**Background**

Our university field-robotics laboratory studies how to explore steep, loose slopes such as crater walls. Wheeled rovers dig in or tip over there. We need a modular snake robot. It crawls on level ground, and joins its nose to its tail so that it can tumble down a slope as a ring. Our own technicians will build and repair it.

**Goals**

- Run our crawling gaits, which bend joints up to 60° each way at 0.4 cycles a second.
- Close into a ring, stay closed while it tumbles, and open again by itself.
- Pick up a 0.5 kg sample box with its nose. We will give the box a socket to your drawing.
- Crawl for two hours on a charge.
- Let two people change a failed section in the field within 45 minutes, with hand tools and no soldering.

**Constraints**

- Three robots a year.
- At most 1.9 m long when straight, and 8 kg.
- Every joint withstands 14 N m from the ground, and the outside withstands blows of 500 N.
- Dry sand and gravel.
- It carries our computer (board 82 × 54 mm, 30 mm high with its fan, 15 W) and our stereo depth camera (90 × 25 × 25 mm, 87° field). Together with their USB loads they draw 19 W.
- Our chargers serve four-cell 14.8 V lithium packs with XT30 and five-way balance plugs. Packs are charged in the robot.
- One latching stop button on the robot takes the power off every drive. Flat ground must not press it.
- Parts and materials for one robot cost at most €12,000, with nothing spent on tooling.

**Design reasoning**

**How many corners the ring has**

The ring decides the body. A snake that bends up and down and sideways by turns needs one pitch joint at each corner of the ring, with a yaw joint between. Four corners ask 90° of each joint, and five ask 72°. Eight corners need fifteen joints. At about 0.58 kg and 130 mm a module that comes to 9.4 kg and 2.16 m, over both limits. Six corners need eleven joints and about 60° each, so I take six.

The side that holds head and tail is longer than the others, 308 mm against 260. The two end joints therefore close to 66° and their neighbours to 54°. I allow 75° each way, which leaves room to bring nose and tail together.

I also consider two crossed axes at every joint. That would bend more tightly, but two motors on one centre need bevel gears or links of our own. One axis a joint, with each module a quarter turn on from the last, lets me build the same module eleven times.

The 130 mm pitch is simply what lies in line. The servo's case ends 44.75 mm behind its axis, the battery pocket runs from 46.7 to 78.7, and the connector ends at 92. The next fork takes the last 38.

**What a joint must give and hold**

The gait peaks at 2π × 0.4 × 60 = 151°/s. The hardest lift is the front half held straight out from J5: 9.81 × (0.73 kg × 0.61 m + 0.58 kg × 1.04 m) = 10.3 N m, where 1.04 m is the sum of the four modules' levers. A gearbox of our own would need cut gears, which the €12,000 and three robots a year won't carry. I buy smart servos with 272.5:1 spur gears. On 12 V they stall at 9.9 N m and run at 234°/s.

In this lift that covers every joint but J5. J5 gets a booster board that holds the same servo at 14.8 V, where it stalls at 11.7 N m. The tail's half asks slightly less. I estimate 9 to 10 N m at J7, close to its servo's stall and still to be tested. If it stalls, J7 needs a booster board too.

The servo's output bearings shouldn't take 14 N m sideways. Horn and idler run greased in 26.05 mm bores of the housing. Outside each lies a needle thrust cage between two phenolic washers. A felt ring round the cage is meant to keep sand from its needles. A 14 N m cross moment puts about 14 / 0.0385 = 360 N on each stack. The washers' sheet varies in thickness, so each side is measured and shimmed to between 0 and 0.02 mm of play.

The fork must close round the housing from both sides, so it is made in two halves. All the drive goes through the horn-side cheek, 45 × 5 mm: 14,000 / (5 × 45² / 6) = 8.3 MPa in the plain section. I estimate 26 MPa at its worst corner, of PA12's 42 to 48. Four screws at 11 mm radius carry 320 N each. Stainless sleeves take their clamping, because nylon would creep under it.

Housings and forks are sintered PA12. At the same walls aluminium would weigh 2.7 times as much, and moulds are ruled out. Powder printing gives cored walls and pockets without supports. Thrust faces, hubs and journals are then milled, the sleeves' seats reamed, and the connector holes drilled on the same mill.

The connector is a 36 mm spigot with two keys and four radial countersunk M3 screws. Roll of 14 N m gives 14 / (4 × 0.018) = 194 N a screw. The countersinks lie 0.1 mm deeper than the inserts, so the screws pull the shoulders together.

**Guards that fold past each other**

Each module wears a 100 mm square guard, 54 mm long. With square edges two neighbours would miss each other by only 0.3 mm at 75°. Radii of 9 mm in front and 5 mm behind leave 5 mm between guards, and just under 3 mm at the head. Guards wear out, so they are PLA filament prints, which also serves the cost aim. Arches and webs lead blows from the skin into the housing.

**Twelve small packs instead of one**

One large pack would send stall currents of 4.9 A a servo through every flexing joint. Instead each module and the head has its own 14.8 V, 850 mAh pack and converter board, 151 Wh in all. Only two thin leads cross a joint. They carry RS-485, a fused feed for the computer, and a run line. They hang in loops outside, since a joint at full swing takes up to 140 mm of lead.

The run line starts at the head's pack and passes through the stop button. When it falls, all twelve boards cut off their packs. The button's top lies 3 mm inside the barrel's outline.

**A nose that locks**

Magnets would hold the ring without power, but the joints would have to tear them apart. I use four 6 mm fins round the nose, turned out together by one gear on a small servo. They lie flush for crawling. In the tail cup the joints push the head's cone onto a matching seat, then the fins swing to about 20° and wedge under a sloping ledge. They rise 0.11 mm a degree, which takes up 0.9 mm of print error either way. The same fins hold the sample box.

A hard blow may pull about 460 N on one fin pin, by my estimate. A push-on clip lets go near 400 N, so the pins are shoulder screws with locking nuts.

The latch fills the nose, so the camera lies lengthwise and looks out of the head's side. That makes the barrel 104 mm across and 96 long. Barrel and cone are sintered PA12, cap and tail PLA. The frame inside is PETG, because it bears the computer's warmth. The ring always lands on the same side of the head, so only there is the frame's back wall 6 mm thick and the barrel's front rim filled.

**Putting it together and opening it**

Filter cloth is glued into the housing halves, and the servo goes between them. Shims, washers, cages and felt rings are stacked over each fork hub, then the housing is lowered onto one fork half and both onto the other. Board, cushion and pack follow. Modules plug together, and guards close over the connectors. To change a module I open two guards (eight screws), undo eight connector screws, cut the bus leads' ties and unplug the leads. For the first module, the head's cone and barrel come off in place of one guard.

**Against the brief**

Five changes are still to be worked out: larger packs, the closing of the last gaps against sand, more room round the camera and the fan, guides or covers for the lead loops, and a radio switch. The model doesn't have them yet, and they hold up its release.

- Length: met, 1,643 mm of 1,900 from cap to cup.
- Mass: met by estimate. I reckoned 7.11 kg before the head grew a little. PA12 in its barrel and cone adds 22 g, and felt and cloth add 9. That makes 7.14 kg and leaves 0.86 kg to spare, from which the larger packs' added weight must still be taken.
- Gait: to be tested. A servo still reaches 151°/s at up to 3.5 N m, and knocks from the ground may ask more. Heat is open too, since I estimate that a gait takes about the 2 N m that a servo gives for good. If speed falls short, more joints need booster boards; if they overheat, the servos need more cooling.
- Ring: angles met, 66° of 75° when closed and 71° on the way in. Holding and letting go are to be tested. The fins lock themselves only if friction reaches about 0.1. If they slip or jam, their ramps need another slope.
- Sample box: to be tested. With the box's centre at the nose's tip, J3 needs 9.81 × (0.5 × 0.447 + 0.73 × 0.35 + 0.58 × 0.26) = 6.2 N m of its 9.9, for a few minutes at most. J5 can't lift the box at full stretch, which asks 13.8 N m, so the body stays on the floor behind J3. I still have to draw the box's socket, which must match the inside of the tail cup.
- Two hours: missed by this sum, and to be tested. At a mean 0.4 A a joint takes 4.8 W, plus 1.6 W of the computer's share. 12.6 Wh / 6.4 W = 2.0 h before converter losses, so it falls short. Each pack must hold 2 × 6.4 = 12.8 Wh plus those losses, once measured, and its weight may bring J7 a booster board too. Whether such a pack fits the pocket, which takes 33 × 32 × 62 mm, must still be checked.
- 14 N m and 500 N: to be tested. About a joint's own axis 14 N m is more than its servo's stall torque, so the gears are in doubt. If they fail, I limit the servos' current outside lifts, so that a joint gives way before its gears break, and repeat the test. At 500 N I estimate 32 MPa in the head's barrel and cone. PLA bears 45 along its layers but only 25 across them, so both are sintered in PA12, which bears 42 at its weakest but costs more. The stress in the PLA cap, tail and guards must still be worked out.
- Sand: missed while some gaps stay open, to be tested, and my weakest point. Sand would reach the needles through the 2 mm between their washers, so a felt ring fills that gap. Filter cloth covers the housings' vents and windows and the head's vents. The cloth costs some cooling and the felt some torque, so the heat of servos and computer must be tested with both on. Sand can still get into the head by the 17 mm bore through the neck's fork, by the lead slots, 7.5 mm wide, by the 1.5 mm round the stop button and by up to 1.8 mm at the camera's ends. It can also get in beside the servos' plugs, and reach the latch's gear by the 0.8 mm behind the fins. Through the guards' open windows it reaches the converter boards and packs, which need covers or a coating. How to close these without choking the fan has to be worked out.
- Packs and chargers: met. Plugs stand outside the guards, and the head's behind its back wall.
- Computer and camera: both fit as drawn, but with only 0.2 mm between camera and barrel and 0.5 mm between fan and cloth. A sintered bore can be further out, so this room must grow. The window clears the 87° field only if the lenses' pupils lie within 2.5 mm of the camera's face. That must be checked, and the window lengthened if they lie deeper. Cooling 15 W inside a PA12 barrel is to be tested. To look ahead, the robot must turn its head aside.
- Stop button: met for flat ground, which stays at least 2 mm clear of it. The circuit is to be tested.
- 45-minute change: to be tested.
- Cost: not costed; a priced parts list must settle it. No tooling: met. Drilling jigs and a cutting die for the foam would break this rule, so the mill that finishes the hubs drills the connector holes too, and a knife cuts the foam and the felt. Bought servos, one repeated module, PLA guards and no moulds serve it.

Other points stay open. There are no brakes, so a raised body drops when power goes. So a radio switch must come with the robot; it isn't in the model yet. The computer lifts the body only while the switch is held from beyond its 1.7 m reach, and lays it flat when the switch is let go. Nobody may come nearer until it is down. A flat head pack stops the whole robot, so the computer needs a warning in time to lay the body down. The booster's regulation is untried, and must be tested at its full 6 A. The lead loops can snag, so guides or covers for them have to be designed.

design.py (build123d, millimetres) builds the pieces and their assembly, and ends with product, the parts list, where each made piece names the folder of its shop programs. Its other words: bodies: what moves as one, the first standing still; joins: how the copies of a body hold; joints: a tree, each at 0 in the pose drawn; couples: gears, screws, belts and cables; cables: drawn only; order: each copy with the way it comes from, and how far; show: about six seconds of the product at work; yearly: how many are made in a year; spec: the ratings, loads, sizes and flows of such a product; drives: what moves each axis; tools: tool points with their payload; balances: it walks, flies, swims or balances. Part 1 of 3:

FILE: design.py
"""A snake robot of eleven like joint modules, with a camera head that latches into its tail."""

import math
from functools import cache

from build123d import *


UP = (Align.CENTER, Align.CENTER, Align.MIN)
DOWN = (Align.CENTER, Align.CENTER, Align.MAX)
CUT = Mode.SUBTRACT

# ---- The chain. A module's frame: X toward the tail, Z the joint's axis and the lead side, Y the display side.
MODULES = range(1, 12)  # from the head; odd ones pitch, even ones yaw
SPACING = 130
SWING = 75  # each way from straight
POSE = {1: 10, 2: 33, 3: -8, 4: -44, 5: -6, 6: -15, 7: 9, 8: 14, 9: -11, 10: -22, 11: -6}
MIDDLE = 6
HEADING, NOD, LEAN, RIDE = 113, 1.28, -9.8, 58.58

# ---- Fastenings: ISO 4762 screws (head diameter, key, clearance hole, counterbore) and M3 heat-set inserts
# Every machine screw is set with a threadlocker that plastics bear.
SCREWS = {2: (3.8, 1.5, 2.3, 4.3), 2.5: (4.5, 2, 2.8, 5), 3: (5.5, 2.5, 3.4, 6)}
SUNK_HEAD, SUNK_BORE = 6.72, 7  # ISO 10642 M3
INSERT_D, INSERT_L, INSERT_HOLE = 4, 6, 8
PILOT_D, PILOT_L, TAPPING_L = 2.3, 9, 9.5  # for ST2.9 tapping screws
LEAD_IN = 0.5

# ---- Joint servo, Dynamixel XH540-W270 size
SERVO_L, SERVO_W, SERVO_H, SERVO_NOSE = 58.5, 33.5, 44, 13.75
SERVO_MID = SERVO_L / 2 - SERVO_NOSE
SERVO_HOLES = [(SERVO_MID + a * 26, b * 13.5) for a in (-1, 1) for b in (-1, 1)]
SERVO_SCREW_GRIP = 2.3  # sinks the heads below the thrust washer
SERVO_SOCKET_XS, SERVO_SOCKET = (42.2, 37.6), (4, 12.2, 6)  # its two JST-EH sockets, in the idler face
HORN_D, HORN_T, HORN_FACE, HORN_PCD, HORN_PILOT = 26, 3.3, 24.6, 22, 10

# ---- Pack, 4S 850 mAh. Its cells are stacked between the legs of a foam cushion, which leaves room for 33 thick, 32 wide and 62 long
PACK_L, PACK_W, POCKET_W, POCKET_T = 60, 30, 32, 36
PACK_X, POCKET_FLOOR = 62.7, -24.6
CUSHION_T, CUSHION_W, CUSHION_L = 4, 10, 44
CUSHION_FITTED = (POCKET_T - PACK_W) / 2
CUSHION_LEG = [(POCKET_T / 2, 0), (POCKET_T / 2, CUSHION_L), (POCKET_T / 2 - CUSHION_T / 2, CUSHION_L), (POCKET_T / 2 - CUSHION_T, CUSHION_L - CUSHION_T),
               (POCKET_T / 2 - CUSHION_T, CUSHION_T)]
CUSHION_OUTLINE = CUSHION_LEG + [(-x, y) for x, y in reversed(CUSHION_LEG)]
PACK_FLOOR = POCKET_FLOOR + CUSHION_FITTED

# ---- Housing
HOUSING_R, HOUSING_WALL, HOUSING_END = 27, 2.4, 88.7
COLLAR_D, SOCKET_END = 53, 92
SPIGOT_D, SPIGOT_L, SPIGOT_BORE, SPIGOT_PLAY = 36, 11.5, 22, 0.3
SPIGOT_WALL, SPIGOT_BOSS = 3, 9  # between its inserts, and across each
SOCKET_DEPTH = SPIGOT_L + 0.6  # only the shoulder stops the spigot
# Four radial countersunk M3 take the connector's pull and roll, 200 N each at 14 N m. Their holes in both halves are drilled on the mill, measured from the shoulder
SOCKET_SEAT_R, SOCKET_SCREW_DEPTH, SOCKET_HOLE = 24, 6, 3.6
SOCKET_DRAW = 0.1  # the countersinks lie so much deeper in than the inserts, so that the screws' cones draw the shoulders together
KEY_W, KEY_L, KEY_R, KEY_PLAY, KEY_CHAMFER = 7, 6, 22, 0.3, 1  # two straight keys on each spigot, left as printed; the play is on each flank
JOURNAL_D = HORN_D + 0.05  # horn and idler run greased in the housing's bores
HOUSING_SCREWS, HOUSING_GRIP = [(41, -22.3), (74.5, -22.3), (65, 22.3)], 6  # the last stands between the board's screws
HOUSING_PEGS = [(62, -22.3), (74, 22.3)]
HOUSING_RIB_X, HOUSING_BOSS = 4, 9
HOUSING_CORES, CORE_W, CORE_FLOOR = [(41, -22.3, 0.5), (74.5, -22.3, 0.5), (69, 22.3, 13)], 5.2, 10.5  # in the idler half, under the inserts: x, y, length between centres
ROOF_T, ROOF_RELIEF = 2.6, (12, 36)  # the wall over the servo, and its stretch between the thrust face and the rear screws
PEG_D, PEG_L, PEG_PLAY = 4, 2.2, 0.4
HOUSING_WINDOW = (26, 14, 11, 8)  # on the display side: x, z, sizes
HOUSING_VENTS, HOUSING_VENT = [*[(x, -1) for x in range(9, 35, 5)], (42, 1)], (3, 18)  # x and side; width and height
CLOTH_T, FILTER_SIZE, FILTER_AT = 0.3, (30.6, 20.4), [(21, -1), (28.8, 1)]  # filter cloth, glued inside the vents and the window: length and height; x and side

# ---- Thrust stack: an AXK 3047 needle cage between two greased washers
CAGE_ID, CAGE_OD, CAGE_T, ROLLER_L = 30, 47, 2, 5.8
FELT_ID = 47.6  # a felt ring round the cage fills the gap between the washers, and keeps sand out
WASHER_ID, WASHER_OD, WASHER_T = 30.1, 54, 1.5
# Under each cheek lie shims, picked in steps of 0.02 to suit that side's measured stack and horn
# They take up the laminate's 0.15 a washer and the servo's 0.1, so that the stack has 0 to 0.02 of play and the horn's screws never clamp it.
SHIM_OD, SHIM_T, STACK_PLAY = 45, 0.5, 0.01

# ---- Fork
CHEEK_R, CHEEK_T = 22.5, 5  # it backs the needles over their whole length
CHEEK_IN = HOUSING_R + 2 * WASHER_T + CAGE_T + SHIM_T + STACK_PLAY
CHEEK_OUT = CHEEK_IN + CHEEK_T
FORK_BACK = SPACING - SOCKET_END
FORK_WEB, FORK_GAP, FORK_EDGE = 13.5, 2, 2
HUB_D, FOOT_D, HUB_BORE, HUB_BORE_L = 29.85, 29, HORN_PILOT + 0.05, 10
HORN_GRIP = 9
SLEEVE_HOLE, SLEEVE_OD, SLEEVE_ID, SLEEVE_FLANGE, SLEEVE_CHAMFER = 4, 4.06, 2.6, (5.2, 0.8), 0.1
FORK_SCREW_X, FORK_SCREW_Y, FORK_STEP = -31.5, 16, 24
FORK_FINGER, FORK_PLAY = 11.5, 0.3  # the halves lap each other on a stepped diagonal
FORK_BORE, FORK_SKIN, FORK_CORE = 17, 2.5, (-22, 12)  # the web's bore inside the spigot; the idler half's walls, and from where to where it is cored

# ---- Regulator board: its X is the module's Z, its Y the module's X
BOOSTED = 5  # this joint lifts the head's half and its load, and has the booster board in that place
BOARD_L, BOARD_W, BOARD_T, BOARD_R = 64, 38, 1.6, 1.5
BOARD_X, BOARD_LIFT = 63, 3
BOARD_HOLE_D, BOARD_POST_D = 3.2, 7
BOARD_HOLES = [(19, 12), (-19, -14)]
BOARD_RESTS = [(19, -14), (-19, 12)]
BUS_FRONT, BUS_BACK, SERVO_OUTS = (28, -11.8), (28, 11.8), [(-28, -7.5), (-28, 7.5)]  # the bus toward the computer and toward the tail
STOP_SOCKET = (-13, -14.8)
BUS_PINS = {"GND": 4, "FEED": 2, "RUN": 0, "B": -2, "A": -4}  # from a bus socket's middle toward the board's
PACK_PADS, PACK_PAD_HOLE = [(28, -2.4), (28, 2.4)], 1.6  # plus and minus
DISPLAY_AT, DISPLAY_SIZE = (0, 12), (22.5, 10, 8)

# ---- Guard
GUARD_W, GUARD_FRONT, GUARD_BACK, GUARD_WALL = 100, 37, 91, 2
GUARD_MID = (GUARD_FRONT + GUARD_BACK) / 2
GUARD_EDGES = (9, 7.5, 5)  # radii of the front, long and back edges
GUARD_PLAY, GUARD_SEAM = 0.1, 0.6
GUARD_SCREW_IN, GUARD_SCREW_SEAT, GUARD_COLUMN, GUARD_BOSS = 6.2, 43.6, 7, 9
GUARD_FACE, GUARD_FLOOR, GUARD_END = 3, 2.4, 1.6  # the display face, the one opposite, and the end walls, which are loaded on edge
GUARD_CORBEL = (7, 11)  # under each insert the boss runs out into the corner: so far in, so far down
RIB_Z, RIB_T, RIB_CLEAR, WEB_T = 13.8, 3, 7.4, 2  # the top's arches clear the board by so much
TENON_X, TENON_L, TENON_H, TENON_PLAY = 64.5, 10, 4, 0.15
LEAD_WINDOW = (20, -14, 36)  # width, from and to across the lead side
LEAD_SLOT, LEAD_GROOVE = (79, 12, 3, 18), (4, 0.5)  # behind that window: x, y, sizes; and the width and depth of the groove under the ties
FACE_WINDOWS = [(75, 0, 11, 22), (49.5, -3, 5, 14), (GUARD_MID, 28, 9, 9), (GUARD_MID, -26, 9, 7)]  # x, z, sizes
SIDE_WINDOWS = [(62, 42, 11, 6), (51, 17, 4, 2.5), (51, 25, 4, 2.5)]  # x, y, sizes
SIDE_HOLE_D, SIDE_GRID = 4, 20
BUS_Y, BUS_Z, BUS_SLOT = 29, 32, (22, 6)  # where the bus leaves a pitch module's top and a yaw module's bottom
TIE_X, TIE_SPAN, TIE_RISE, TIE_BAND, TIE_SLOT = 15, 6, 2.2, (2.5, 1), (3.2, 2)
PAD_SIZE, PAD_R, PAD_ON = (22, 42, 3), 2, 3
BLACK_TOPS, BLACK_BOTTOMS = (1, 9, 11), (1, 3, 9, 11)

# ---- Head. Its frame: Z forward from the fork, Y the camera's side, X up.
BARREL_R, BARREL_WALL, BASE_T, BASE_EDGE, BARREL_END = 52, 2, 4, 3, 100
BARREL_BORE = BARREL_R - BARREL_WALL
CHASSIS_R = BARREL_BORE - 0.2
BACK_T, BACK_RIM, PAD_L = 2.4, 4, 12  # the back wall inside its rim; the barrel's pads
# The ring rolls over both of the head's rims, on its -X side, and they are backed there
STRIKE_T, STRIKE_R, STRIKE_X = 6, 32, -45  # the back wall's thickness, from that radius outward; the inner face of the barrel's front rim
BARREL_SCREW_Z, BARREL_SCREW_GRIP, BARREL_PAD, POST_R, POST_W = 52, 1.9, 47, 40.5, 11
NOSE_R, NECK_L, CONE_END, NOSE_WALL = 39, 3, 124, 4.6
CONE_SCREW_R, CONE_SCREW_GRIP, CONE_SCREWS, CONE_BOSS_L, SCALLOP_D = 45.5, 4, 8, 10, 7
CONE_BOSS_R, CONE_LIP, CONE_WALL, CONE_RIB = 4.2, 2, 2.6, 11
NOSE_POCKET = (16, 34, 2)  # in the nose wall, between the pins: radii and depth
CAP_RIM, CAP_H, CAP_SEAT = 7, 18, 5
CAP_BORE, CAP_WALL, CAP_CROWN, CAP_RIB, CAP_BOSS = 35, 2.2, 3.5, 1.7, 11
WINDOW_Z, WINDOW_SIZE, BEZEL_SIZE, BEZEL_TOP = 49.5, (78, 14), (90, 26), 55
WINDOW_FLARE = 2.5  # clears the camera's 87 degree field
VENT_XS, VENT_ZS, VENT_SIZE = (-12.5, 0, 12.5), range(40, 77, 6), (10, 3)  # over the computer's fan
BARREL_FILTER, AIR_FILTER_D, AIR_RECESS = (40, 36.5, 79.5), 10, 0.4  # cloth inside these vents: width, from and to along the head; and over each of the fan's outlets, sunk clear of the neck's fork
TRAY_Y, TRAY_T, TRAY_END = -8, 2.4, 99
TRAY_WINDOWS = [(-27, 57, 28, 58), (29.5, 55, 17, 60), (-36, 14.5, 14, 19)]  # x, z, sizes
CAMERA_L, CAMERA_W, CAMERA_BACK, CAMERA_HOLES = 90, 25, 23.2, 45  # RealSense D435i size
CAMERA_WALL, CAMERA_SOCKET_Y = 3, 7.5
CARRIER_L, CARRIER_W, CARRIER_T, CARRIER_Z, CARRIER_LIFT = 82, 54, 1.6, 57.5, 5.6
USB_X, USB_RISE, SUPPLY_Y = 7, 1.7, -20
USB_SHELL, USB_BODY, USB_TAIL, USB_OUT = (8.3, 2.5, 6.5), (12, 6.5, 10), 14, 6  # USB-C, angled
CARRIER_HOLES = [(a * 21, b * 38) for a in (-1, 1) for b in (-1, 1)]
CONVERTER_SIZE, CONVERTER_AT = (14.6, 18, 48), (0.6, 60)  # U2D2 size
HEAD_PACK_X, HEAD_PACK_Z, SHELF_X = -27, 30, -31
HEAD_BOARD_X, HEAD_BOARD_Z, HEAD_BOARD_LIFT = 28.5, 54, 5
FEED_WAY = (33, 14, 10)  # through the tray, to the computer: x, z, diameter
HEAD_AIR_D, HEAD_AIRS = 8.5, [(-38, -15), (-18, -39), (18, -39)]  # the fan's outlets, with the gap round the stop button
# The stop button lies in the head's far side, clear of the neck's pinch and sunk in the barrel, so that the ground can't press it
STOP_Z, STOP_FACE, STOP_POST, STOP_WALL, STOP_WELL_D = 17, 44, (24, 7), 3, 22
STOP_NUT, STOP_PLAY = (19, 3), 0.3  # across flats, and thick
STOP_THREAD, STOP_PITCH, STOP_DEPTH, STOP_BEZEL, STOP_CAP, STOP_TRAVEL = 16, 1, 17, (19, 2), (16, 5), 2
STOP_TAB, STOP_TAB_Y = (2.8, 0.5, 5), 2.5
POWER_WAY, BUS_WAY, BALANCE_WAY = (18, 40), (38, 8), (-38, 8)  # slots in the back wall that pass the leads with their plugs
WAY_W, WAY_L, BALANCE_WAY_L, HEAD_TIE_Y = 7.5, 13.5, 18, -17

# ---- Latch
LATCH_SERVO_SIZE, LATCH_SERVO_NOSE = (20, 34, 23), 9.5  # Dynamixel XC330-T288 size
LATCH_SERVO_HOLES = [(a * 8, 7.5 + b * 15) for a in (-1, 1) for b in (-1, 1)]
LATCH_HORN_D, LATCH_HORN_H, LATCH_HORN_PCD = 16, 3, 12
LATCH_RECESS_D, LATCH_RECESS = 27.5, 2.4
MODULE, GEAR_TEETH, SECTOR_TEETH, SECTOR_USED, BACKLASH = 1.5, 20, 17, 4, 0.35
PIN_R = MODULE * (GEAR_TEETH + SECTOR_TEETH) / 2
FIN_ANGLES = (45, 135, 225, 315)
FIN_T, FIN_PLAY, FIN_INNER, FIN_HEEL, FIN_GAP, FIN_HUB_R, FIN_OPEN = 6, 0.4, 27, 15, 1.4, 6, 28
# Each fin's back face is a ramp toward its rim, and so is the ledge over it in the cup. The joints push the cone home, and the latch servo, at its current limit,
# wedges the fins between ledge and cap. They rise 0.11 a degree, which takes up 0.9 either way, and lock themselves at a friction of 0.1
RAMP_W, RAMP_H, FIN_WEDGED = 7.5, 2, 20
CAP_BEVEL = (1.2, 2)  # leads the nose out of the cup
FIN_ROOM = FIN_T + 2 * FIN_PLAY
BUSH_OD, BUSH_ID, BUSH_CHAMFER, BUSH_PLAY, BUSH_IN_CONE, BUSH_IN_CAP = 6, 4.1, 0.3, 0.2, 2, 1.2
BUSH_L = BUSH_IN_CONE + FIN_ROOM + BUSH_IN_CAP
# The fins press on the cap, so the pins carry all of the latch's pull. Each has a threaded end and a locking nut, drawn only snug
PIN_D, PIN_L, PIN_HOLE, PIN_HEAD, PIN_KEY = 4, 16, 4.2, (7, 3), 2  # a shoulder screw of the ISO 7379 pattern
PIN_THREAD, PIN_PITCH, PIN_THREAD_L = 3, 0.5, 7
RETAINER_FLANGE, RETAINER_HEX, RETAINER_H = (8, 0.7), (5.5, 3), 4.6  # across and high; a flanged nut of the DIN 6926 pattern
PIN_BOSS, SPOKE_W = (11.5, 1), 12.5  # under each nut: across and high
GEAR_SCREW_GRIP = 5.4  # the screws end within the horn, clear of the servo's case

# ---- Tail. Its frame: Z backward from the last housing.
TAIL_R, TAIL_BORE, TAIL_SEAM, TAIL_END, TAIL_WALL = 49, 40, 19, 64, 3
TAIL_SCREW_R, TAIL_FLOOR, CUP_FLOOR = 33, 5, 4
CUP_HOLE, PEG_SLOT = 3.6, 1.6  # the screws' holes, ISO 273 coarse; the travel in the second peg's slot
SLOT_L, SLOT_SIDES, SLOT_FROM_RIM = 12, (-16, 14), 13
SLOT_FLANK = [(39.5, -36.5), (46.5, -23)]  # radius and angle, where the fin's tip enters
SLOT_RELIEF = [(47.3, 17.2), (45.9, 27), (43.3, 40), (39.5, 51)]  # where its back swings past
LEDGE_BEVEL = (2, 4.5)  # so that the shut nose slides out
CONE_SLOPE = (BARREL_R - NOSE_R - 1) / (CONE_END - NECK_L - BARREL_END - 2)
MOUTH_R = 44.5  # the funnel guides the nose in, and seats the head's cone
MOUTH_L = (MOUTH_R - TAIL_BORE) / CONE_SLOPE
SEATED = TAIL_END + BARREL_END + 2 + (BARREL_R - MOUTH_R) / CONE_SLOPE  # from the tail's base to the head's, with the cone on its seat


def facing(at, way):
    """A place whose Z points that way."""
    return Location(Plane(origin=at, z_dir=way))


def polar(r, degrees):
    return r * math.cos(math.radians(degrees)), r * math.sin(math.radians(degrees))


def radial(r, z):
    """Four places round Z, at 45 degrees, that face outward."""
    return [facing((*polar(r, a), z), (*polar(1, a), 0)) for a in FIN_ANGLES]


# ---- Where the screws bear and the inserts' mouths lie
SIDES = (1, -1)
SOCKET = Location(Plane(origin=(SOCKET_END, 0, 0), x_dir=(0, 1, 0), z_dir=(1, 0, 0)))
SPIGOT = Pos(-FORK_BACK, 0, 0) * Location(Plane(origin=(0, 0, 0), x_dir=(0, 1, 0), z_dir=(-1, 0, 0)))
BOARD = Location(Plane(origin=(BOARD_X, HOUSING_R + BOARD_LIFT, 0), x_dir=(0, 0, 1), z_dir=(0, 1, 0)))
HEAD_BOARD = Location(Plane(origin=(HEAD_BOARD_X, TRAY_Y + HEAD_BOARD_LIFT, HEAD_BOARD_Z), x_dir=(0, 0, -1), z_dir=(0, 1, 0)))
CARRIER = Location(Plane(origin=(0, TRAY_Y - TRAY_T - CARRIER_LIFT, CARRIER_Z), x_dir=(1, 0, 0), z_dir=(0, -1, 0)))
CASE_SEATS = {s: [facing((x, y, s * (SERVO_H / 2 + SERVO_SCREW_GRIP)), (0, 0, s)) for x, y in SERVO_HOLES] for s in SIDES}
HORN_SEATS = {s: [facing((*polar(HORN_PCD / 2, 45 * i), s * (HORN_FACE + HORN_GRIP)), (0, 0, s)) for i in range(8)] for s in SIDES}
SLEEVE_SEATS = HORN_SEATS[1][1::2]
HOUSING_SEATS = [Pos(x, y, HOUSING_GRIP) for x, y in HOUSING_SCREWS]
HOUSING_INSERTS = [Pos(x, y, 0) for x, y in HOUSING_SCREWS]
HOUSING_FILTERS = [Pos(x, y * (HOUSING_R - HOUSING_WALL - CLOTH_T / 2), s * (SERVO_H / 2 + 1) / 2) for s in SIDES for x, y in FILTER_AT]
SOCKET_SEATS = [SOCKET * p for p in radial(SOCKET_SEAT_R, -SOCKET_SCREW_DEPTH)]
SPIGOT_INSERTS = radial(SPIGOT_D / 2, SOCKET_SCREW_DEPTH)  # flush, so that the socket's wall bears on them
FORK_INSERTS = {s: facing((FORK_SCREW_X, -s * FORK_SCREW_Y, s * FORK_STEP), (0, 0, s)) for s in SIDES}
FORK_SEATS = {s: FORK_INSERTS[s] * Pos(0, 0, INSERT_L) for s in SIDES}
BOARD_SEATS = [Pos(x, y, BOARD_T) for x, y in BOARD_HOLES]
GUARD_CORNERS = [(x, s * (GUARD_W / 2 - GUARD_SCREW_IN)) for x in (GUARD_FRONT + GUARD_SCREW_IN, GUARD_BACK - GUARD_SCREW_IN) for s in SIDES]
GUARD_SEATS = [facing((x, GUARD_SCREW_SEAT, z), (0, 1, 0)) for x, z in GUARD_CORNERS]
GUARD_INSERTS = [facing((x, 0, z), (0, 1, 0)) for x, z in GUARD_CORNERS]
TOP_TIES = [Pos(GUARD_MID + s * TIE_X, BUS_Y, GUARD_W / 2) for s in SIDES]
BOTTOM_TIES = [Pos(GUARD_MID + s * TIE_X, -GUARD_W / 2, BUS_Z) * Rot(90, 0, 0) for s in SIDES]
HEAD_TIE = Location(Plane(origin=(BUS_WAY[0], HEAD_TIE_Y, 0), x_dir=(0, -1, 0), z_dir=(0, 0, -1)))
HEAD_SOCKET_SEATS = radial(SOCKET_SEAT_R, SOCKET_SCREW_DEPTH)
HEAD_COUNTERSINKS = radial(SOCKET_SEAT_R + (SUNK_BORE - SUNK_HEAD - SOCKET_DRAW) / 2, SOCKET_SCREW_DEPTH + SOCKET_DRAW)  # their rims
BARREL_INSERTS = radial(BARREL_PAD - 0.1, BARREL_SCREW_Z)
BARREL_SEATS = radial(BARREL_PAD + BARREL_SCREW_GRIP, BARREL_SCREW_Z)
STOP = Location(Plane(origin=(0, -STOP_FACE, STOP_Z), x_dir=(1, 0, 0), z_dir=(0, -1, 0)))
CONE_INSERTS = [Pos(*polar(CONE_SCREW_R, (i + 0.5) * 360 / CONE_SCREWS), BARREL_END) for i in range(CONE_SCREWS)]
CONE_SEATS = [p * Pos(0, 0, CONE_SCREW_GRIP) for p in CONE_INSERTS]
CAMERA_SEATS = [facing((0, CAMERA_BACK - CAMERA_WALL, WINDOW_Z + s * CAMERA_HOLES / 2), (0, -1, 0)) for s in SIDES]
CARRIER_SEATS = [CARRIER * Pos(x, y, CARRIER_T) for x, y in CARRIER_HOLES]
CAMERA_SOCKET = Pos(0, CAMERA_SOCKET_Y, CAMERA_L / 2) * Rot(0, 0, 180)
CONVERTER_SOCKET = Pos(0, 0, CONVERTER_SIZE[2] / 2)
COMPUTER_SOCKETS = [Location(Plane(origin=(s * USB_X, CARRIER_L / 2, CARRIER_T + USB_RISE), x_dir=(s, 0, 0), z_dir=(0, 1, 0))) for s in SIDES]
LATCH_SERVO = Pos(0, 0, CONE_END - NOSE_WALL)
LATCH_SEATS = [Pos(x, y, CONE_END - LATCH_RECESS) for x, y in LATCH_SERVO_HOLES]
GEAR_PLANE = Pos(0, 0, CONE_END + FIN_PLAY)
FIN_PLANE = Pos(0, 0, CONE_END + FIN_ROOM - FIN_T)  # the fins lie on the cap, as the ledges press them
GEAR_HUB = NOSE_WALL + FIN_PLAY - LATCH_HORN_H
GEAR_SEATS = [Pos(*polar(LATCH_HORN_PCD / 2, 90 * i), GEAR_SCREW_GRIP - GEAR_HUB) for i in range(4)]
PINS = [Rot(0, 0, a) * Pos(PIN_R, 0, 0) for a in FIN_ANGLES]
RETAINER_SEATS = [LATCH_SERVO * p * Pos(0, 0, -PIN_BOSS[1]) for p in PINS]
WEDGED = Pos(0, 0, SEATED) * Rot(180, 0, 0) * FIN_PLANE * PINS[-1] * Rot(0, 0, -FIN_WEDGED) * Pos(-PIN_R, 0, 0)  # the fin in the cup's first slot
TAIL_INSERTS = [Pos(*polar(TAIL_SCREW_R, a), TAIL_SEAM) for a in FIN_ANGLES]
TAIL_PEGS = [Pos(s * TAIL_SCREW_R, 0, TAIL_SEAM) for s in SIDES]
TAIL_SEATS = [p * Pos(0, 0, CUP_FLOOR) for p in TAIL_INSERTS]
BACKWARD = Rot(180, 0, 0) * Rot(0, 0, 90)  # a connector that faces back, its keys a quarter turn on
TAIL_SPIGOT_INSERTS = [BACKWARD * p for p in SPIGOT_INSERTS]
COUNTERSINKS = {s: [p for rim in HEAD_COUNTERSINKS if (p := SOCKET * BACKWARD * rim).position.Z * s > 0] for s in SIDES}


def screw_holes(seats, d, grip, sink):
    """A clearance hole under each seat and a counterbore over it."""
    with Locations(*seats):
        Cylinder(SCREWS[d][2] / 2, grip, align=DOWN, mode=CUT)
        if sink:
            Cylinder(SCREWS[d][3] / 2, sink, align=UP, mode=CUT)


def insert_holes(mouths, depth=INSERT_HOLE, above=0):
    with Locations(*[m * Pos(0, 0, above) for m in mouths]):
        Cylinder(INSERT_D / 2, depth + above, align=DOWN, mode=CUT)


def block(x, y, z, mode=Mode.ADD):
    """A box between two values on each axis."""
    with Locations((sum(x) / 2, sum(y) / 2, sum(z) / 2)):
        Box(abs(x[1] - x[0]), abs(y[1] - y[0]), abs(z[1] - z[0]), mode=mode)


def turned(outline, at=Location(), mode=Mode.ADD):
    """Revolves an outline of (r, z) about the Z of that place."""
    with BuildSketch(Plane.XZ, mode=Mode.PRIVATE) as section:
        Polygon(*outline, align=None)
    add(revolve(section.sketch, Axis.Z, mode=Mode.PRIVATE).moved(at), mode=mode)


def pointed(width, length):
    """A window with both ends at 45 degrees, which prints upright without support."""
    half, end = width / 2, length / 2
    return Polygon((0, -end), (half, half - end), (half, end - half), (0, end), (-half, end - half), (-half, half - end), align=None)


def keys(at, outline, reach, mode):
    """Two keys or their slots on the X of a connector, from half their outline. They let it fit only with the joints' axes crossed, and find the screws their inserts."""
    inner = SPIGOT_D / 2 - 1
    for s in SIDES:
        with BuildSketch(Plane.YZ.offset(s * inner), mode=Mode.PRIVATE) as key:
            Polygon(*outline, *[(-y, z) for y, z in reversed(outline)], align=None)
        add(extrude(key.sketch, reach - inner, dir=(s, 0, 0), mode=Mode.PRIVATE).moved(at), mode=mode)


def spigot(at):
    """The male half of the module connector, with its keys and its four inserts' holes."""
    r, bore, flank = SPIGOT_D / 2, SPIGOT_BORE / 2, KEY_W / 2
    turned([(bore, 0), (r, 0), (r, SPIGOT_L - 1), (r - 1, SPIGOT_L), (bore, SPIGOT_L)], at)
    keys(at, [(flank, 0), (flank, KEY_L - KEY_CHAMFER), (flank - KEY_CHAMFER, KEY_L)], KEY_R, Mode.ADD)
    insert_holes([at * p for p in SPIGOT_INSERTS], r - bore + 1, above=1)


def socket(at, rims):
    """The female half of the module connector, with its keys' slots and its screws' countersinks."""
    r, rim, hole, flank = (SPIGOT_D + SPIGOT_PLAY) / 2, SUNK_BORE / 2, SOCKET_HOLE / 2, KEY_W / 2 + KEY_PLAY
    turned([(0, 0), (r + LEAD_IN, 0), (r, LEAD_IN), (r, SOCKET_DEPTH), (0, SOCKET_DEPTH)], at, CUT)
    keys(at, [(flank + LEAD_IN, 0), (flank, LEAD_IN), (flank, KEY_L + 2 * KEY_PLAY)], KEY_R + KEY_PLAY, CUT)
    for place in rims:
        turned([(0, -INSERT_HOLE), (hole, -INSERT_HOLE), (hole, hole - rim), (rim, 0), (rim, BARREL_R), (0, BARREL_R)], place, CUT)


def board_posts(at, lift, keep=lambda place: True):
    """Two screw bosses and two rests under a regulator board."""
    with Locations(*[p for x, y in BOARD_HOLES + BOARD_RESTS if keep(p := at * Pos(x, y, 0))]):
        Cylinder(BOARD_POST_D / 2, lift + 1, align=DOWN)
    with Locations(*[p for x, y in BOARD_HOLES if keep(p := at * Pos(x, y, 0))]):
        Cylinder(BOARD_POST_D / 2, PILOT_L, align=DOWN)
        Cylinder(PILOT_D / 2, PILOT_L, align=DOWN, mode=CUT)


def usb_sockets(mouths):
    """The plug's shell grips in these."""
    with BuildSketch(mode=Mode.PRIVATE) as shell:
        SlotOverall(USB_SHELL[0] - 0.04, USB_SHELL[1] - 0.04)
    for mouth in mouths:
        add(extrude(shell.sketch, -USB_SHELL[2] - 0.2, mode=Mode.PRIVATE).moved(mouth), mode=CUT)


# ---------------------------------------------------------------- Joint module

def housing_half(side):
    """What both halves have: the shell round servo and pack, the journal, the thrust face and half of the socket."""
    inner, floor, pocket = HOUSING_R - HOUSING_WALL, SERVO_H / 2, POCKET_W / 2
    seat, journal, recess = floor + SERVO_SCREW_GRIP, JOURNAL_D / 2, FOOT_D / 2 + 0.3
    with BuildPart() as half:
        with BuildSketch():
            Circle(HOUSING_R)
            Rectangle(HOUSING_END, 2 * HOUSING_R, align=(Align.MIN, Align.CENTER))
        extrude(amount=side * HOUSING_R)
        chamfer(half.faces().sort_by(Axis.Z)[-1 if side > 0 else 0].edges().filter_by(lambda e: e.center().X < HOUSING_END - 1), LEAD_IN)
        with BuildSketch(Plane.YZ.offset(HOUSING_END)):
            Circle(COLLAR_D / 2)
            Rectangle(COLLAR_D + 2, COLLAR_D, align=(Align.CENTER, Align.MIN if side > 0 else Align.MAX), mode=Mode.INTERSECT)
        extrude(amount=SOCKET_END - HOUSING_END)
        # The corners are flat where the socket's screws sit
        with BuildSketch(Plane.YZ.offset(HOUSING_END)):
            Rectangle(2 * HOUSING_R, 2 * HOUSING_R)
            Rectangle(2 * HOUSING_R, 2 * HOUSING_R, rotation=45, mode=CUT)
        extrude(amount=-SUNK_BORE, mode=CUT)
        # The room inside. From the pegs back, both side walls are solid, and lead the socket's load past the pack
        with BuildSketch():
            Circle(inner)
            Rectangle(PACK_X - CUSHION_W / 2, 2 * inner, align=(Align.MIN, Align.CENTER))
            with Locations((HOUSING_RIB_X, 0), (PACK_X - pocket - HOUSING_WALL / 2, 0)):
                Rectangle(HOUSING_WALL, 2 * HOUSING_R, mode=CUT)
            with Locations(HOUSING_SCREWS[0]):
                Rectangle(HOUSING_BOSS, HOUSING_BOSS, mode=CUT)
            with Locations((SERVO_MID, 0)):
                Rectangle(SERVO_L + 0.4, SERVO_W + 0.4)
        extrude(amount=side * floor, mode=CUT)
        # The servo lies on the wall only under the thrust face and at its screws
        with BuildSketch(Plane.XY.offset(side * floor)):
            with Locations((sum(ROOF_RELIEF) / 2, 0)):
                Rectangle(ROOF_RELIEF[1] - ROOF_RELIEF[0], 2 * inner)
            Circle(inner, mode=CUT)
        extrude(amount=side * (HOUSING_R - ROOF_T - floor), mode=CUT)
        with BuildSketch(Plane.XY.offset(POCKET_FLOOR)):
            with Locations((PACK_X, 0)):
                RectangleRounded(POCKET_W, POCKET_T, 3)
        extrude(amount=PACK_L, mode=CUT)
        # The journal takes the joint's cross loads from horn and idler, and centres the servo
        turned([(0, floor), (journal + 0.3, floor), (journal, floor + 0.3), (journal, seat), (recess, seat), (recess, HOUSING_R - LEAD_IN),
                (recess + LEAD_IN, HOUSING_R), (0, HOUSING_R)], facing((0, 0, 0), (0, 0, side)), CUT)
        screw_holes(CASE_SEATS[side], 2.5, SERVO_SCREW_GRIP + 1, HOUSING_R - floor)
        with BuildSketch(Plane.XY.offset(side * seat)):
            for x, y in SERVO_HOLES[:2]:
                with Locations(Rot(0, 0, math.degrees(math.atan2(y, x)))):
                    Rectangle(math.hypot(x, y), SCREWS[2.5][3] - 1, align=(Align.MIN, Align.CENTER))
        extrude(amount=side * HOUSING_R, mode=CUT)
        socket(SOCKET * BACKWARD, COUNTERSINKS[side])
        board_posts(BOARD, BOARD_LIFT, lambda place: place.position.Z * side > 0)
        # Vents bare the servo's case to the air
        for x, s in HOUSING_VENTS:
            with BuildSketch(Plane.XZ.offset(-s * HOUSING_R)):
                with Locations((x, side * (floor + 1) / 2)):
                    SlotOverall(HOUSING_VENT[1], HOUSING_VENT[0], rotation=90)
            extrude(amount=s * HOUSING_WALL, mode=CUT)
        # A mortise for the guard's tenon
        with Locations((TENON_X, -HOUSING_R, side * RIB_Z)):
            Box(TENON_L + 2 * TENON_PLAY, 2 * (TENON_H + LEAD_IN), RIB_T + 2 * LEAD_IN, mode=CUT)
    return half.part


def make_horn_housing():
    x, z, along, across = HOUSING_WINDOW
    with BuildPart() as housing:
        add(housing_half(1))
        screw_holes(HOUSING_SEATS, 3, HOUSING_R, HOUSING_R)
        with Locations(*HOUSING_PEGS):
            Cylinder((PEG_D + PEG_PLAY) / 2, PEG_L + 1, align=UP, mode=CUT)
        with BuildSketch(Plane.XZ.offset(-HOUSING_R)):
            with Locations((x, z)):
                RectangleRounded(along, across, 1)
        extrude(amount=HOUSING_WALL, mode=CUT)
        # The pocket's mouth leads the pack in
        with BuildSketch(Plane.XY.offset(HOUSING_R)):
            with Locations((PACK_X, 0)):
                RectangleRounded(POCKET_W + 2, POCKET_T + 2, 4)
        extrude(amount=-1, taper=45, mode=CUT)
    return housing.part


def make_idler_housing():
    with BuildPart() as housing:
        add(housing_half(-1))
        insert_holes(HOUSING_INSERTS)
        with Locations(*HOUSING_PEGS):
            Cylinder(PEG_D / 2, PEG_L, align=UP)
        chamfer(housing.edges().group_by(Axis.Z)[-1], LEAD_IN)
        with BuildSketch(Plane.XY.offset(-CORE_FLOOR)):
            for x, y, length in HOUSING_CORES:
                with Locations((x, y)):
                    SlotCenterToCenter(length, CORE_W)
        extrude(amount=-HOUSING_R, mode=CUT)
        # The servo's plugs go in through the floor
        with Locations(*[(x, 0, -HOUSING_R) for x in SERVO_SOCKET_XS]):
            Box(SERVO_SOCKET[0] + 1, SERVO_SOCKET[1] + 3, HOUSING_R - SERVO_H / 2, align=UP, mode=CUT)
    return housing.part


def fork_half(side):
    """A cheek with its hub, and the whole web, of which each half keeps its share."""
    with BuildPart() as half:
        with BuildSketch(Plane.XY.offset(side * CHEEK_IN)):
            Circle(CHEEK_R)
            Rectangle(FORK_BACK, 2 * CHEEK_R, align=(Align.MAX, Align.CENTER))
        extrude(amount=side * CHEEK_T)
        fillet(half.faces().sort_by(Axis.Z)[-1 if side > 0 else 0].edges(), FORK_EDGE)
        with BuildSketch(Plane.XY.offset(-CHEEK_IN)):
            with Locations((FORK_WEB / 2 - FORK_BACK, 0)):
                web = Rectangle(FORK_WEB, 2 * CHEEK_R)
            fillet(web.vertices().group_by(Axis.X)[-1], FORK_EDGE)
            Circle(HOUSING_R + FORK_GAP, mode=CUT)
        extrude(amount=2 * CHEEK_IN)
        # The hub centres the thrust stack and sits on the horn's pilot
        pilot, hub, foot, floor = HUB_BORE / 2, HUB_D / 2, FOOT_D / 2, HORN_FACE + HUB_BORE_L
        axis = facing((0, 0, 0), (0, 0, side))
        turned([(0, CHEEK_IN), (hub, CHEEK_IN), (hub, HOUSING_R + LEAD_IN), (foot, HOUSING_R), (foot, HORN_FACE), (0, HORN_FACE)], axis)
        turned([(0, HORN_FACE), (pilot + LEAD_IN, HORN_FACE), (pilot, HORN_FACE + LEAD_IN), (pilot, floor), (0, floor)], axis, CUT)
        screw_holes(HORN_SEATS[side], 2.5, HORN_GRIP + 1, CHEEK_T)
    return half.part


def fork_lap(play):
    """The idler half's share of the web, seen along the chain."""
    edge, finger = CHEEK_R + 1, FORK_FINGER - CHEEK_R + play
    with BuildSketch(Plane.YZ, mode=Mode.PRIVATE) as lap:
        Polygon((-edge, -CHEEK_OUT), (edge, -CHEEK_OUT), (edge, -FORK_STEP), (finger + SPIGOT_D / 2, -FORK_STEP),
                (finger, SPIGOT_D / 2 - FORK_STEP), (finger, FORK_STEP), (-edge, FORK_STEP), align=None)
    return lap.sketch


def make_horn_fork():
    with BuildPart() as fork:
        add(fork_half(1))
        spigot(SPIGOT)
        # The spigot is thick only at its inserts, and the web is bored inside it
        with BuildSketch(SPIGOT):
            Circle(SPIGOT_D / 2 - SPIGOT_WALL)
            for a in FIN_ANGLES[:2]:
                Rectangle(SPIGOT_D, SPIGOT_BOSS, rotation=a, mode=CUT)
        extrude(amount=SPIGOT_L, mode=CUT)
        with Locations(SPIGOT):
            Cylinder(FORK_BORE / 2, FORK_WEB, align=DOWN, mode=CUT)
        extrude(fork_lap(FORK_PLAY), amount=FORK_BACK + FORK_PLAY, dir=(-1, 0, 0), mode=CUT)
        screw_holes([FORK_SEATS[1]], 3, INSERT_L, CHEEK_OUT)
        insert_holes([FORK_INSERTS[-1]])
        # Seats for the drive sleeves
        with Locations(*[p * Pos(0, 0, -SLEEVE_FLANGE[1]) for p in SLEEVE_SEATS]):
            Cylinder(SLEEVE_HOLE / 2, HORN_GRIP, align=DOWN, mode=CUT)
            Cylinder(SLEEVE_FLANGE[0] / 2 + 0.15, CHEEK_T, align=UP, mode=CUT)
    return fork.part


def make_idler_fork():
    with BuildPart() as fork:
        add(fork_half(-1))
        extrude(fork_lap(0), amount=SPACING, both=True, mode=Mode.INTERSECT)
        # Its share of the web takes no drive torque, and is cored from the lap
        with BuildSketch(Plane.XY.offset(FORK_CORE[0])):
            with Locations((FORK_WEB / 2 - FORK_BACK, 0)):
                RectangleRounded(FORK_WEB - 2 * FORK_SKIN, 2 * (CHEEK_R - FORK_SKIN), FORK_EDGE)
            Circle(HOUSING_R + FORK_GAP + FORK_SKIN, mode=CUT)
        extrude(amount=FORK_CORE[1] - FORK_CORE[0], mode=CUT)
        screw_holes([FORK_SEATS[-1]], 3, INSERT_L, CHEEK_OUT)
        insert_holes([FORK_INSERTS[1]])
    return fork.part


def make_drive_sleeve():
    """Pressed into the hub. Its screw clamps it to the horn, steel on aluminium, so that no preload rests on nylon"""
    (flange, thick), r, bore = SLEEVE_FLANGE, SLEEVE_OD / 2, SLEEVE_ID / 2
    with BuildPart() as sleeve:
        turned([(bore, 0), (flange / 2, 0), (flange / 2, -thick), (r, -thick), (r, 3 * SLEEVE_CHAMFER - HORN_GRIP), (r - SLEEVE_CHAMFER, -HORN_GRIP), (bore, -HORN_GRIP)])
    return sleeve.part


def make_pack_cushion():
    """A U of foam, drawn as cut: the pack squeezes its legs and its foot by a quarter"""
    with BuildPart() as cushion:
        with BuildSketch():
            Polygon(*CUSHION_OUTLINE, align=None)
        extrude(amount=CUSHION_W, dir=(0, 0, 1))
    return cushion.part


def make_thrust_washer():
    with BuildPart() as washer:
        with BuildSketch():
            Circle(WASHER_OD / 2)
            Circle(WASHER_ID / 2, mode=CUT)
        extrude(amount=WASHER_T)
    return washer.part


@cache
def guard_body(inset, ends):
    """The guard's rounded block, or the room that lies so far inside its sides and its ends."""
    front, long, back = (r - inset for r in GUARD_EDGES)
    half = GUARD_W / 2 - inset
    with BuildPart() as body:
        block((GUARD_FRONT + ends, GUARD_BACK - ends), (-half, half), (-half, half))
        fillet(body.faces().sort_by(Axis.X)[0].edges(), front)
        fillet(body.edges().filter_by(lambda e: abs(abs(e.center().Y) - abs(e.center().Z)) < 0.01), long)
        fillet(body.faces().sort_by(Axis.X)[-1].edges(), back)
    return body.part


def guard_half(side):
    """A C-shaped shell that closes round the housing, screwed in each corner."""
    half, grip = GUARD_W / 2, HOUSING_R + GUARD_PLAY
    with BuildPart() as room:
        add(guard_body(GUARD_WALL, GUARD_END))
        block((0, SPACING), (GUARD_FLOOR - half, half - GUARD_FACE), (-half, half), Mode.INTERSECT)
        # In the top, columns lead the screws and swell round their heads. In the bottom, the inserts' bosses stand on corbels
        foot, top = (GUARD_SCREW_SEAT - GUARD_WALL, half) if side > 0 else (-INSERT_HOLE - 3, 0)
        for x, z in GUARD_CORNERS:
            outward = Vector(math.copysign(1, x - GUARD_MID), 0, math.copysign(1, z))
            post = lambda size, y: Plane.XZ.shift_origin(Vector(x, 0, z) + outward * size / 2).offset(-y)
            with BuildSketch(post(GUARD_BOSS, foot)) as boss:
                RectangleRounded(2 * GUARD_BOSS, 2 * GUARD_BOSS, GUARD_BOSS / 2)
            extrude(amount=foot - top, mode=CUT)
            if side > 0:
                extrude(boss.sketch, amount=2, taper=30, mode=CUT)
                with BuildSketch(post(GUARD_COLUMN, 0)):
                    RectangleRounded(2 * GUARD_COLUMN, 2 * GUARD_COLUMN, GUARD_COLUMN / 2)
                extrude(amount=-half, mode=CUT)
            else:
                slant = outward * GUARD_CORBEL[0] - Vector(0, GUARD_CORBEL[1], 0)
                extrude(boss.sketch, amount=slant.length, dir=slant.normalized(), mode=CUT)
    with BuildPart() as guard:
        add(guard_body(0, 0))
        add(room.part, mode=CUT)
        block((0, SPACING), (0, side * GUARD_W), (-GUARD_W, GUARD_W), Mode.INTERSECT)
        block((0, GUARD_MID), (-grip, grip), (-grip - GUARD_PLAY, grip + GUARD_PLAY), CUT)
        with Locations(SOCKET):
            Cylinder(COLLAR_D / 2 + 2 * GUARD_PLAY, SOCKET_END - HOUSING_END, align=DOWN, mode=CUT)
        with BuildSketch(Plane.XY.offset(half)):
            with Locations((GUARD_MID, sum(LEAD_WINDOW[1:]) / 2)):
                RectangleRounded(LEAD_WINDOW[0], LEAD_WINDOW[2] - LEAD_WINDOW[1], 3)
        extrude(amount=-GUARD_WALL, mode=CUT)
        with BuildSketch(Plane.XY.offset(-half)):
            with Locations(*[(GUARD_MID + i * SIDE_GRID / 2, j * SIDE_GRID / 2) for i in (-1, 1) for j in (-3, -1, 1, 3) if (i, j) != (-1, 3)]):
                Circle(SIDE_HOLE_D / 2)
        extrude(amount=GUARD_WALL, mode=CUT)
    return guard.part


def tie_slots(places, wall):
    """Two slots at each place, and a bridge between them that is as thick as a guard's side."""
    with Locations(*[p * Pos(0, s * (TIE_SPAN + TIE_SLOT[1]) / 2, 0) for p in places for s in SIDES]):
        Box(*TIE_SLOT, GUARD_WALL, align=DOWN, mode=CUT)
    if wall > GUARD_WALL:
        with Locations(*[p * Pos(0, 0, -GUARD_WALL) for p in places]):
            Box(TIE_SLOT[0], TIE_SPAN + 2 * TIE_SLOT[1], wall - GUARD_WALL, align=DOWN, mode=CUT)


def make_guard_top():
    half, notch = GUARD_W / 2, 2 * GUARD_SCREW_IN + SCREWS[3][3]
    with BuildPart() as guard:
        add(guard_half(1))
        # The skin stops short of the other half, so that the columns meet
        with BuildSketch(Plane.XZ):
            Rectangle(2 * SPACING, 2 * GUARD_W)
            with Locations(*GUARD_CORNERS):
                Circle(GUARD_COLUMN / 2 - 0.1, mode=CUT)
        extrude(amount=-GUARD_SEAM, mode=CUT)
        with BuildSketch(Plane.XZ.offset(-half)):
            for x, z, along, across in FACE_WINDOWS:
                with Locations((x, z)):
                    RectangleRounded(along, across, 2)
        extrude(amount=GUARD_FACE, mode=CUT)
        with BuildSketch(Plane.XY.offset(-half)):
            for x, y, along, across in SIDE_WINDOWS:
                with Locations((x, y)):
                    RectangleRounded(along, across, 0.8)
        extrude(amount=GUARD_WALL + 1.5, mode=CUT)
        with BuildSketch(Plane.XY.offset(half)):
            with Locations(LEAD_SLOT[:2]):
                RectangleRounded(*LEAD_SLOT[2:], 1)
        extrude(amount=-GUARD_WALL, mode=CUT)
        with BuildSketch(Plane.YZ):
            with Locations((BUS_Y, half)):
                Ellipse(LEAD_GROOVE[0] / 2, LEAD_GROOVE[1])
        extrude(amount=SPACING, mode=CUT)
        tie_slots(TOP_TIES, GUARD_WALL)
        # Two arches carry the face over the board, and stand on the housing
        with BuildPart(mode=Mode.PRIVATE) as arches:
            for s in SIDES:
                block((GUARD_FRONT, GUARD_BACK), (HOUSING_R + GUARD_PLAY, half), (s * RIB_Z - RIB_T / 2, s * RIB_Z + RIB_T / 2))
            add(guard_body(GUARD_WALL / 2, GUARD_END / 2), mode=Mode.INTERSECT)
            with BuildSketch():
                with Locations((BOARD_X, 0)):
                    RectangleRounded(BOARD_W + 1.6, 2 * (HOUSING_R + BOARD_LIFT + BOARD_T + RIB_CLEAR), 4)
            extrude(amount=half, both=True, mode=CUT)
        add(arches.part)
        # The screws' heads stand in notches at the corners
        with BuildSketch(Plane.XZ.offset(-GUARD_SCREW_SEAT)):
            with Locations(*[(x + math.copysign(GUARD_SCREW_IN, x - GUARD_MID), math.copysign(half, z)) for x, z in GUARD_CORNERS]):
                RectangleRounded(notch, notch, SCREWS[3][3] / 2)
        extrude(amount=-half, mode=CUT)
        screw_holes(GUARD_SEATS, 3, half, 0)
    return guard.part

def make_guard_bottom():
    half, under = GUARD_W / 2, -HOUSING_R - GUARD_PLAY
    with BuildPart() as ribs:
        # Two ribs keep the pack in its pocket, and press it into its cushion as they slide on
        for s in SIDES:
            with BuildSketch(Plane.YZ.offset(GUARD_MID + s * (LEAD_WINDOW[0] / 2 + 0.5))):
                top = PACK_FLOOR + PACK_L
                Polygon((-half, top), (-5, top), (0, top + 2.5), (0, half), (-half, half), align=None)
            extrude(amount=s * WEB_T, dir=(1, 0, 0))
        # Two webs lead the ground's loads into the housing, each by a tenon
        for s in SIDES:
            block((GUARD_FRONT, GUARD_BACK), (-half, under), (s * RIB_Z - WEB_T / 2, s * RIB_Z + WEB_T / 2))
            with BuildSketch(Plane.XY.offset(s * RIB_Z)):
                with Locations((TENON_X, TENON_H - HOUSING_R)):
                    tenon = Rectangle(TENON_L, half - HOUSING_R + TENON_H, align=(Align.CENTER, Align.MAX))
                chamfer(tenon.vertices().group_by(Axis.Y)[-1], LEAD_IN)
            extrude(amount=RIB_T / 2, both=True)
        # A third web backs the side that a yaw module runs on, and reaches on into the other half
        with BuildSketch(Plane.YZ.offset(GUARD_MID)):
            wall, reach = GUARD_WALL + GUARD_PLAY - half, SIDE_GRID
            Polygon((-half, -half), (0, -half), (0, wall), (reach - 2, wall), (reach, wall + 1), (reach, wall + 4), (0, under - GUARD_PLAY),
                    (-half, under - GUARD_PLAY), align=None)
        extrude(amount=WEB_T / 2, both=True)
        add(guard_body(GUARD_WALL / 2, GUARD_END / 2), mode=Mode.INTERSECT)
    with BuildPart() as guard:
        add(guard_half(-1))
        add(ribs.part)
        with BuildSketch(Plane.XZ.offset(half)):
            with Locations((GUARD_MID, BUS_Z)):
                RectangleRounded(*BUS_SLOT, 1.5)
        extrude(amount=-GUARD_FLOOR, mode=CUT)
        tie_slots(BOTTOM_TIES, GUARD_FLOOR)
        insert_holes(GUARD_INSERTS, INSERT_HOLE + 1)
    return guard.part


def make_pad():
    with BuildPart() as pad:
        with BuildSketch():
            RectangleRounded(*PAD_SIZE[:2], PAD_R)
        extrude(amount=PAD_SIZE[2])
    return pad.part


def make_regulator_board():
    with BuildPart() as board:
        with BuildSketch():
            RectangleRounded(BOARD_L, BOARD_W, BOARD_R)
            with Locations(*BOARD_HOLES):
                Circle(BOARD_HOLE_D / 2, mode=CUT)
            with Locations(*PACK_PADS):
                Circle(PACK_PAD_HOLE / 2, mode=CUT)
        extrude(amount=BOARD_T)
    return board.part


def make_booster_board():
    """It has the regulator board's outline, holes and sockets."""
    return make_regulator_board()


# ---------------------------------------------------------------- Head

def make_head_chassis():
    """The head's back wall with its socket, and the frame that carries all that the barrel hides."""
    back, wall, front = TRAY_Y - TRAY_T, 2, BARREL_END - CONE_BOSS_L - 1
    left, right, roof, floor = HEAD_PACK_X - POCKET_T / 2, HEAD_PACK_X + POCKET_T / 2, TRAY_Y + POCKET_W, HEAD_PACK_Z - CUSHION_FITTED
    middle = TRAY_Y + POCKET_W / 2
    with BuildPart() as chassis:
        # Tray, pack pocket, camera wall and four posts
        block((-BARREL_R, BARREL_R), (back, TRAY_Y), (0, front))
        block((left - wall, left), (back, middle + CUSHION_W / 2 + 1), (floor - wall, front))
        block((right, right + wall), (back, CAMERA_BACK), (0, front))
        block((left, right), (middle - CUSHION_W / 2 - 1, middle + CUSHION_W / 2 + 1), (floor - wall, floor))
        block((left + 10, HEAD_PACK_X + 2), (roof, roof + 3 * wall), (HEAD_PACK_Z, BARREL_SCREW_Z + 6))
        block((right, CAMERA_W / 2 - 4), (CAMERA_BACK - CAMERA_WALL, CAMERA_BACK), (0, front - 8))
        for s in SIDES:
            block((s * 14, s * CARRIER_W / 2), (back, TRAY_Y), (front, TRAY_END))
        with BuildSketch():
            with PolarLocations(POST_R, 4, FIN_ANGLES[0]):
                Rectangle(BARREL_R - POST_R, POST_W, align=(Align.MIN, Align.CENTER))
        extrude(amount=BARREL_SCREW_Z + 6)
        Cylinder(CHASSIS_R, BARREL_END, align=UP, mode=Mode.INTERSECT)
        # The tray is open under the pack and the board, and each post is a channel up to its insert
        with BuildSketch(Plane.XZ.offset(-TRAY_Y)):
            for x, z, width, length in TRAY_WINDOWS:
                with Locations((x, z)):
                    pointed(width, length)
        extrude(amount=TRAY_T, mode=CUT)
        for a in FIN_ANGLES:
            with BuildSketch(Plane(origin=(*polar(POST_R + wall, a), BARREL_SCREW_Z / 2 + 1), x_dir=(*polar(1, a + 90), 0), z_dir=(*polar(1, a), 0))):
                pointed(SUNK_BORE - 0.4, BARREL_SCREW_Z - PAD_L - 4)
            extrude(amount=BARREL_R - POST_R, mode=CUT)
        turned([(0, 0), (BARREL_R - BASE_EDGE, 0), (BARREL_R, BASE_EDGE), (BARREL_R, BASE_T), (BARREL_R - BACK_RIM, BASE_T), (BARREL_R - BACK_RIM, BACK_T), (0, BACK_T)])
        # Between the two lower posts the back wall is thick, and leads the ground's blows past its openings
        with BuildSketch(Plane.XY.offset(BACK_T)):
            Circle(CHASSIS_R - LEAD_IN)
            Circle(STRIKE_R, mode=CUT)
            with Locations((-POST_W / 2, 0)):
                Rectangle(BARREL_R, BARREL_R, rotation=FIN_ANGLES[1], align=(Align.MIN, Align.MIN), mode=Mode.INTERSECT)
        extrude(amount=STRIKE_T - BACK_T)
        with BuildSketch():
            # Two ribs lead each post's load into the socket, one on each side of a screw's way
            for a in FIN_ANGLES[:2]:
                Rectangle(2 * POST_R + 2, POST_W, rotation=a)
                Rectangle(2 * POST_R + 2, SUNK_BORE - 0.4, rotation=a, mode=CUT)
            RegularPolygon(SOCKET_SEAT_R + 1, 8, major_radius=False, rotation=22.5)
            with Locations((0, CAMERA_BACK)):
                Rectangle(CAMERA_W, CAMERA_W, align=(Align.CENTER, Align.MIN), mode=CUT)
        extrude(amount=SOCKET_DEPTH)
        socket(Location(), HEAD_COUNTERSINKS)
        with Locations(*BARREL_INSERTS):
            Box(POST_W + 2, POST_W + 2, 6, align=UP, mode=CUT)
        insert_holes(BARREL_INSERTS)
        screw_holes(CAMERA_SEATS, 3, CAMERA_WALL, BARREL_R)
        board_posts(HEAD_BOARD, HEAD_BOARD_LIFT)
        with Locations(*[CARRIER * Pos(x, y, 0) for x, y in CARRIER_HOLES]):
            Cylinder(3.4, PILOT_L - 0.5, align=DOWN)
            Cylinder(PILOT_D / 2, PILOT_L, align=DOWN, mode=CUT)
        with Locations(facing((FEED_WAY[0], TRAY_Y, FEED_WAY[1]), (0, 1, 0))):
            Cylinder(FEED_WAY[2] / 2, TRAY_T, align=DOWN, mode=CUT)
        with BuildSketch():
            with Locations(*HEAD_AIRS):
                Circle(HEAD_AIR_D / 2)
            for (x, y), length in ((POWER_WAY, WAY_L), ((-POWER_WAY[0], POWER_WAY[1]), WAY_L), (BUS_WAY, WAY_L), (BALANCE_WAY, BALANCE_WAY_L)):
                with Locations((x, y)):
                    SlotOverall(length, WAY_W, rotation=math.degrees(math.atan2(x, -y)))
        extrude(amount=STRIKE_T, mode=CUT)
        with Locations(*[(x, y, 0) for x, y in HEAD_AIRS]):
            Cylinder(AIR_FILTER_D / 2 + 0.2, AIR_RECESS, align=UP, mode=CUT)
        # A post for the stop button, notched to pass the camera's screw and its driver. The nut drops into a slot behind it, and can't turn there
        with BuildSketch(STOP):
            with Locations((0, (BACK_T + STOP_POST[0] / 2 - STOP_Z) / 2)):
                post = Rectangle(STOP_POST[0], STOP_Z + STOP_POST[0] / 2 - BACK_T)
            fillet(post.vertices().group_by(Axis.Y)[-1], STOP_POST[1])
            Circle((STOP_THREAD + STOP_PLAY) / 2, mode=CUT)
            Rectangle(SCREWS[3][3] + 1, STOP_POST[0], align=(Align.CENTER, Align.MIN), mode=CUT)
        extrude(amount=-STOP_POST[1])
        with BuildSketch(STOP * Pos(0, 0, -STOP_WALL)):
            RegularPolygon((STOP_NUT[0] + STOP_PLAY) / 2, 6, major_radius=False, rotation=30)
            Rectangle(STOP_NUT[0] + STOP_PLAY, STOP_POST[0], align=(Align.CENTER, Align.MIN))
        extrude(amount=STOP_WALL - STOP_POST[1], mode=CUT)
        # A bridge for the tie that relieves the bus leads
        tie_slots([HEAD_TIE], BACK_T)
    return chassis.part
